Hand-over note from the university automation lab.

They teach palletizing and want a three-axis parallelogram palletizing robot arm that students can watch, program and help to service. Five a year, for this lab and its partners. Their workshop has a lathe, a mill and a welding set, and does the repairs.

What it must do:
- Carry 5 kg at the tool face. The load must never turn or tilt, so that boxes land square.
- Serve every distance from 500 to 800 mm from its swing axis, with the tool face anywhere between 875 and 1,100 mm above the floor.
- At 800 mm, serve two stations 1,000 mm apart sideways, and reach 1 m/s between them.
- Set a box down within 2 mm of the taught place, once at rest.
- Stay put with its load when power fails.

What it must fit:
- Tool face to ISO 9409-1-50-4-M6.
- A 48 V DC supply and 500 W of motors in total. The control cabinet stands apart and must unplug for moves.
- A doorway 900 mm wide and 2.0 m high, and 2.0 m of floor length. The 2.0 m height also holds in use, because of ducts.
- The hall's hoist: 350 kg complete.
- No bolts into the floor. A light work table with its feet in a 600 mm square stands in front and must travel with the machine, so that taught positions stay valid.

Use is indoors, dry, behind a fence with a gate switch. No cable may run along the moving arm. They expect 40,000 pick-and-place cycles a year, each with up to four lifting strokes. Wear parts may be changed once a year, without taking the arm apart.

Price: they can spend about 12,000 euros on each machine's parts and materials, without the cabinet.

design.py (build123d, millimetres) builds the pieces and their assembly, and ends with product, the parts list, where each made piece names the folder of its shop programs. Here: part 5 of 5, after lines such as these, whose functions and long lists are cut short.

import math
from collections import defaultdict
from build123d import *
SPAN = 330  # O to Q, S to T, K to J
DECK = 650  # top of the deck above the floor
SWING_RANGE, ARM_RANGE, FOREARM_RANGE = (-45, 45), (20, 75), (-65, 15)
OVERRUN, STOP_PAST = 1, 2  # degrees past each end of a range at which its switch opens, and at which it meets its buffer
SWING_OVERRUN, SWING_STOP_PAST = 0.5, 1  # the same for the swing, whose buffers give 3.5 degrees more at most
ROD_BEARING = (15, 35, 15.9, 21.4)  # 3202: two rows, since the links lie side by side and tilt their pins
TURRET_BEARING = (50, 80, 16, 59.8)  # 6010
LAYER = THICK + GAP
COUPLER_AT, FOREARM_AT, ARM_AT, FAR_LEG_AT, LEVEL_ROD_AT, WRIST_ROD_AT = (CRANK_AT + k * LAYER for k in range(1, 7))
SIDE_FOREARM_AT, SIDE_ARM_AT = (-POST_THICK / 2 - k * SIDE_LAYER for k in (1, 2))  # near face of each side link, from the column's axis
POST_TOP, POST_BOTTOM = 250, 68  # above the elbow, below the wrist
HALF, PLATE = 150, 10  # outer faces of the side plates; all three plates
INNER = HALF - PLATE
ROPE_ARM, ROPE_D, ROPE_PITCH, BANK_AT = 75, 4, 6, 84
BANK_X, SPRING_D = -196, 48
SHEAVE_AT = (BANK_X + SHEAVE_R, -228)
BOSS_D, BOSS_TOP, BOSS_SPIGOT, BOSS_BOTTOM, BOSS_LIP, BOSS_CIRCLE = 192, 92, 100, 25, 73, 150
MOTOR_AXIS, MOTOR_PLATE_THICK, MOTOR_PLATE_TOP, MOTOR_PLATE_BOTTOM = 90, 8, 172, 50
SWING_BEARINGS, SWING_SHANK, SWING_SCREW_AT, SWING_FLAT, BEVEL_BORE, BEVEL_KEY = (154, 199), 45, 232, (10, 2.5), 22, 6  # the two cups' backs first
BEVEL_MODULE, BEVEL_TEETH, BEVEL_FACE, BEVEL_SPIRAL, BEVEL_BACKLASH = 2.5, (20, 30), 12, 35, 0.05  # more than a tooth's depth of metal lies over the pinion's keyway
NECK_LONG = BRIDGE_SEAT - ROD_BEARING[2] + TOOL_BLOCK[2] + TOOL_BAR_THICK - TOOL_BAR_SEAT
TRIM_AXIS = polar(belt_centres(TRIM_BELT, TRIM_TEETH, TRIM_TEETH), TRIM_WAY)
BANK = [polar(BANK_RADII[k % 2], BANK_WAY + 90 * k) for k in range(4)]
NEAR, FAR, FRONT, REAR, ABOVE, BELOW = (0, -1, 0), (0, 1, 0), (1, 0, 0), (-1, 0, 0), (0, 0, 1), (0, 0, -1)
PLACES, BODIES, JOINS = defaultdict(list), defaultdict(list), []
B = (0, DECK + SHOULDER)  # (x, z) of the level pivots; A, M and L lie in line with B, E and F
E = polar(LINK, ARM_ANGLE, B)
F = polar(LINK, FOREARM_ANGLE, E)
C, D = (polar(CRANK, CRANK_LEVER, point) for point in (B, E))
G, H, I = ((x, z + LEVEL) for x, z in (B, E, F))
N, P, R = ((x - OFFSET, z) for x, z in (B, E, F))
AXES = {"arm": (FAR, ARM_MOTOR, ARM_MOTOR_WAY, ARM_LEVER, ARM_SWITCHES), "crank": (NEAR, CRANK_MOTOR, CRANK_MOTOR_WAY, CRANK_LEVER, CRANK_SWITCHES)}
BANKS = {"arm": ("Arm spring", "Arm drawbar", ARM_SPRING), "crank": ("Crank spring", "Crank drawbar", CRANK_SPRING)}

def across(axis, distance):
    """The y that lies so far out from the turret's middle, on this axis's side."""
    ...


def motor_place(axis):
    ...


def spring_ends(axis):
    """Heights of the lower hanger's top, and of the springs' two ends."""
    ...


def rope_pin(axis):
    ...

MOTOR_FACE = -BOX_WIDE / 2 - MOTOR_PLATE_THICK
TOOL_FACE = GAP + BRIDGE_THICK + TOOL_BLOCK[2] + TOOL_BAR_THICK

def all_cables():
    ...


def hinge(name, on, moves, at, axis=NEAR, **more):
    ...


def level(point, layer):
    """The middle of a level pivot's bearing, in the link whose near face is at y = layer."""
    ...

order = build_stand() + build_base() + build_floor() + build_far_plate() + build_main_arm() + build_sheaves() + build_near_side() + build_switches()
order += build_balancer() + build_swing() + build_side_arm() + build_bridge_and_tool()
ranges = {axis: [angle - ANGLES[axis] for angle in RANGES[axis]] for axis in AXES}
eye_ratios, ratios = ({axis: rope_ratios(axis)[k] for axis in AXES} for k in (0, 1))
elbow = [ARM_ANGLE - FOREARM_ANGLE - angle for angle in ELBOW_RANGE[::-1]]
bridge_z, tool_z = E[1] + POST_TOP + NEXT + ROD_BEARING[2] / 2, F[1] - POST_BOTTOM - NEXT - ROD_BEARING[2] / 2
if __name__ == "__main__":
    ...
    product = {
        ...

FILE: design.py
        # Pressed bearings and pins also take retaining compound, and every metric screw and nut, the KM 10 too, thread lock
        "joins": JOINS,
        "joints": [
            hinge("swing", "frame", "column", (0, 0, DECK + SWING_BEARINGS[1]), ABOVE, range=SWING_RANGE),
            hinge("Q", "frame", "turret", (0, SPAN, DECK + BOSS_TOP - TURRET_BEARING[2] / 2), ABOVE),
            hinge("arm", "turret", "arm", (B[0], SPAN + INNER, B[1]), range=ranges["arm"]),
            hinge("crank", "turret", "crank", (B[0], SPAN - INNER, B[1]), range=ranges["crank"]),
            hinge("E", "arm", "forearm", level(E, SPAN + ARM_AT), range=elbow),
            hinge("E post", "forearm", "elbow post", level(E, SPAN + FAR_LEG_AT)),
            hinge("F", "forearm", "wrist post", level(F, SPAN + FOREARM_AT)),
            hinge("J", "wrist post", "tool", (F[0], SPAN, tool_z), ABOVE),
            hinge("T", "elbow post", "bridge", (E[0], SPAN, bridge_z), ABOVE),
            hinge("C", "crank", "coupler", level(C, SPAN + COUPLER_AT)),
            hinge("G", "turret", "arm levelling rod", level(G, SPAN + LEVEL_ROD_AT)),
            hinge("H", "elbow post", "forearm levelling rod", level(H, SPAN + WRIST_ROD_AT)),
            hinge("N", "turret", "arm redundant rod", level(N, SPAN - HALF - LAYER)),
            hinge("P", "elbow post", "forearm redundant rod", level(P, SPAN - HALF)),
            hinge("A", "column", "side arm", level(B, SIDE_ARM_AT)),
            hinge("M post", "side arm", "side elbow post", level(E, SIDE_ARM_AT)),
            hinge("M", "side elbow post", "side forearm", level(E, SIDE_FOREARM_AT)),
            hinge("L", "side forearm", "side wrist post", level(F, SIDE_FOREARM_AT)),
            hinge("swing pinion", "frame", "swing pinion", (MOTOR_FACE, 0, DECK + MOTOR_AXIS), REAR),
            hinge("trim", "turret", "trim", (TRIM_AXIS[0], SPAN + INNER, B[1] + TRIM_AXIS[1])),
            *[hinge(f"{axis} pinion", "turret", f"{axis} pinion", tuple(motor_place(axis).position)) for axis in AXES],
            *[hinge(f"{axis} sheave", "turret", f"{axis} sheave", (SHEAVE_AT[0], across(axis, BANK_AT), B[1] + SHEAVE_AT[1])) for axis in AXES],
            *[hinge(f"{axis} eye", axis, f"{axis} eye", (rope_pin(axis)[0], across(axis, BANK_AT), rope_pin(axis)[1])) for axis in AXES],
            *[{"name": f"{axis} hanger", "type": "slide", "on": "turret", "moves": f"{axis} hanger", "at": (BANK_X, across(axis, BANK_AT), spring_ends(axis)[0]), "axis": ABOVE,
               "range": [round(ratios[axis] * angle, 1) for angle in ranges[axis]]} for axis in AXES],
        ],
        "stops": [
            *[{"joint": "swing", "at": end + side * SWING_STOP_PAST, "between": ["Swing lug-1", f"Swing buffer-{n}"]} for n, (side, end) in enumerate(zip((-1, 1), SWING_RANGE), 1)],
            *[{"joint": axis, "at": end + side * STOP_PAST, "between": [name, buffer]}
              for axis, name, buffer in (("arm", "Balance lever-1", "Buffer-1"), ("crank", "Crank lever-1", "Buffer-2")) for side, end in zip((-1, 1), ranges[axis])],
            *[{"joint": "E", "at": end + side * STOP_PAST, "between": [name, "Elbow buffer-1"]} for side, end, name in zip((-1, 1), elbow, ("Crank-1", BODIES["coupler"][0]))],
        ],
        "loops": [
            {"between": ["coupler", "forearm"], "at": level(D, SPAN + COUPLER_AT), "axis": NEAR},
            {"between": ["arm levelling rod", "elbow post"], "at": level(H, SPAN + LEVEL_ROD_AT), "axis": NEAR},
            {"between": ["forearm levelling rod", "wrist post"], "at": level(I, SPAN + WRIST_ROD_AT), "axis": NEAR},
            {"between": ["arm redundant rod", "elbow post"], "at": level(P, SPAN - HALF - LAYER), "axis": NEAR},
            {"between": ["forearm redundant rod", "wrist post"], "at": level(R, SPAN - HALF), "axis": NEAR},
            # S is held by the two rows of one bearing, K by two bearings.
            *[{"between": ["bridge", "side elbow post"], "at": (E[0], 0, bridge_z + z), "axis": ABOVE} for z in (-5, 5)],
            *[{"between": ["tool", "side wrist post"], "at": (F[0], 0, tool_z - z), "axis": ABOVE} for z in (0, NECK_LONG + ROD_BEARING[2])],
        ],
        "couples": [
            {"follows": "swing pinion", "drive": "swing", "ratio": -BEVEL_TEETH[1] / BEVEL_TEETH[0], "between": ["Bevel pinion-1", "Bevel gear-1"]},
            {"follows": "trim", "drive": "arm", "between": ["Trim pulley-1", "Trim pulley-2"], "belt": "Trim belt-1"},
            *[{"follows": f"{axis} pinion", "drive": axis, "between": [f"Motor pulley-{n}", f"Shoulder wheel-{n}"], "belt": f"Shoulder belt-{n}"} for n, axis in enumerate(AXES, 1)],
            *[{"follows": f"{axis} eye", "drive": axis, "ratio": eye_ratios[axis], "cable": True} for axis in AXES],
            *[{"follows": f"{axis} hanger", "drive": axis, "ratio": ratios[axis], "cable": True} for axis in AXES],
        ],
        "springs": [
            {"copy": f"{BANKS[axis][0]}-{n}", "from": ["turret", (BANK_X + x, across(axis, BANK_AT) + y, spring_ends(axis)[1])], "to": [f"{axis} hanger", (BANK_X + x, across(axis, BANK_AT) + y, spring_ends(axis)[2])]}
            for axis in AXES for n, (x, y) in enumerate(BANK, 1)
        ],
        # The springs carry the links' weight (up to 240 N m at the arm, 92 at the crank) and half of the payload. With what they miss and
        # the sheaves' friction, a shoulder drive is left with 40 N m at most, so that most of its rating remains for speeding up.
        # The swing turns 11 kg m2 drawn in and 31 kg m2 at full reach. It has its top speed drawn in, and the controller lowers it to 80 deg/s at full
        # reach. From mid-swing, rated torque put on at once then stops it in 80 x 0.96 / 2 = 39 degrees. Ramped over 0.33 s it takes 80 x 1.29 / 2 = 52,
        # past the end of the range, so ramped stops from that speed use peak torque: 80 x 0.95 / 2 = 38 degrees, and more with a longer ramp.
        # Its brake (75 N m at the joint) stops it sooner when the power is cut.
        # If the controller fails, the limit switch cuts the drive and the buffer takes all of the swing's energy.
        # A shoulder's brake holds 340 N m at the joint: enough for the arm and its load with a rope broken, and too little to overload belt or gearhead.
        "drives": [
            {"joint": "swing", "by": ["Swing gearhead-1", "Swing output shaft-1"], "rated": 45, "peak": 70, "speed": 120, "brake": True},
            *[{"joint": axis, "by": [f"Shoulder gearhead-{n}", f"Shoulder output shaft-{n}"], "rated": 140, "peak": 266, "speed": 42, "brake": True} for n, axis in enumerate(AXES, 1)],
        ],
        "tools": [{"on": "Tool bar-1", "at": (F[0], SPAN / 2, F[1] - POST_BOTTOM - TOOL_FACE), "payload_kg": 5}],
        # The arm has no guards and works behind a fence. The controller stands in a cabinet of its own, and its cables end at the eight sockets on the stand.
        # 48 V, 20 A from the cabinet's supply, through the two contactors that the stop button and the fence's gate drop, to three servo drivers of 10 A peak:
        #   socket 1: swing motor (4.9 A rated); socket 3: arm motor, socket 5: crank motor (3.8 A rated); each with two cores of 1 mm2 and earth.
        # 5 V, 0.1 A from each driver for its encoder: socket 2 swing, socket 4 arm, socket 6 crank.
        # 24 V, 2 A from the cabinet: on socket 2 for the swing's home switch; on socket 7, behind the same contactors, for the brake board (J1).
        #   The board's fuse and two transistors feed the arm's brake (J6) and the crank's (J7), which hold without power;
        #   it passes the four limit switches (J2 crank low, J3 crank high, J4 arm low, J5 arm high) on to the controller's inputs.
        #   Socket 8: the swing's brake (0.3 A) from its driver's brake output, behind the same contactors, and the swing's two limit switches.
        # Homing is at a creep: the swing runs to a limit switch and back to its home switch; arm and crank rise together until a switch opens.
        "cables": all_cables(),
        "order": order,
        "show": [
            {"move": {"swing": -25, "arm": -20, "crank": -12}, "seconds": 1.2},
            {"move": {"swing": -25, "arm": -30, "crank": -26}, "seconds": 0.6},
            {"move": {"swing": -10, "arm": -2, "crank": 4}, "seconds": 1.2},
            {"move": {"swing": 25, "arm": 12, "crank": 18}, "seconds": 1.2},
            {"move": {"swing": 25, "arm": -12, "crank": -10}, "seconds": 1.1},
            {"move": {"swing": 0, "arm": 0, "crank": 0}, "seconds": 1},
        ],
        "spec": {"grams": 270000, "volts": 48, "watts": 500},
    }
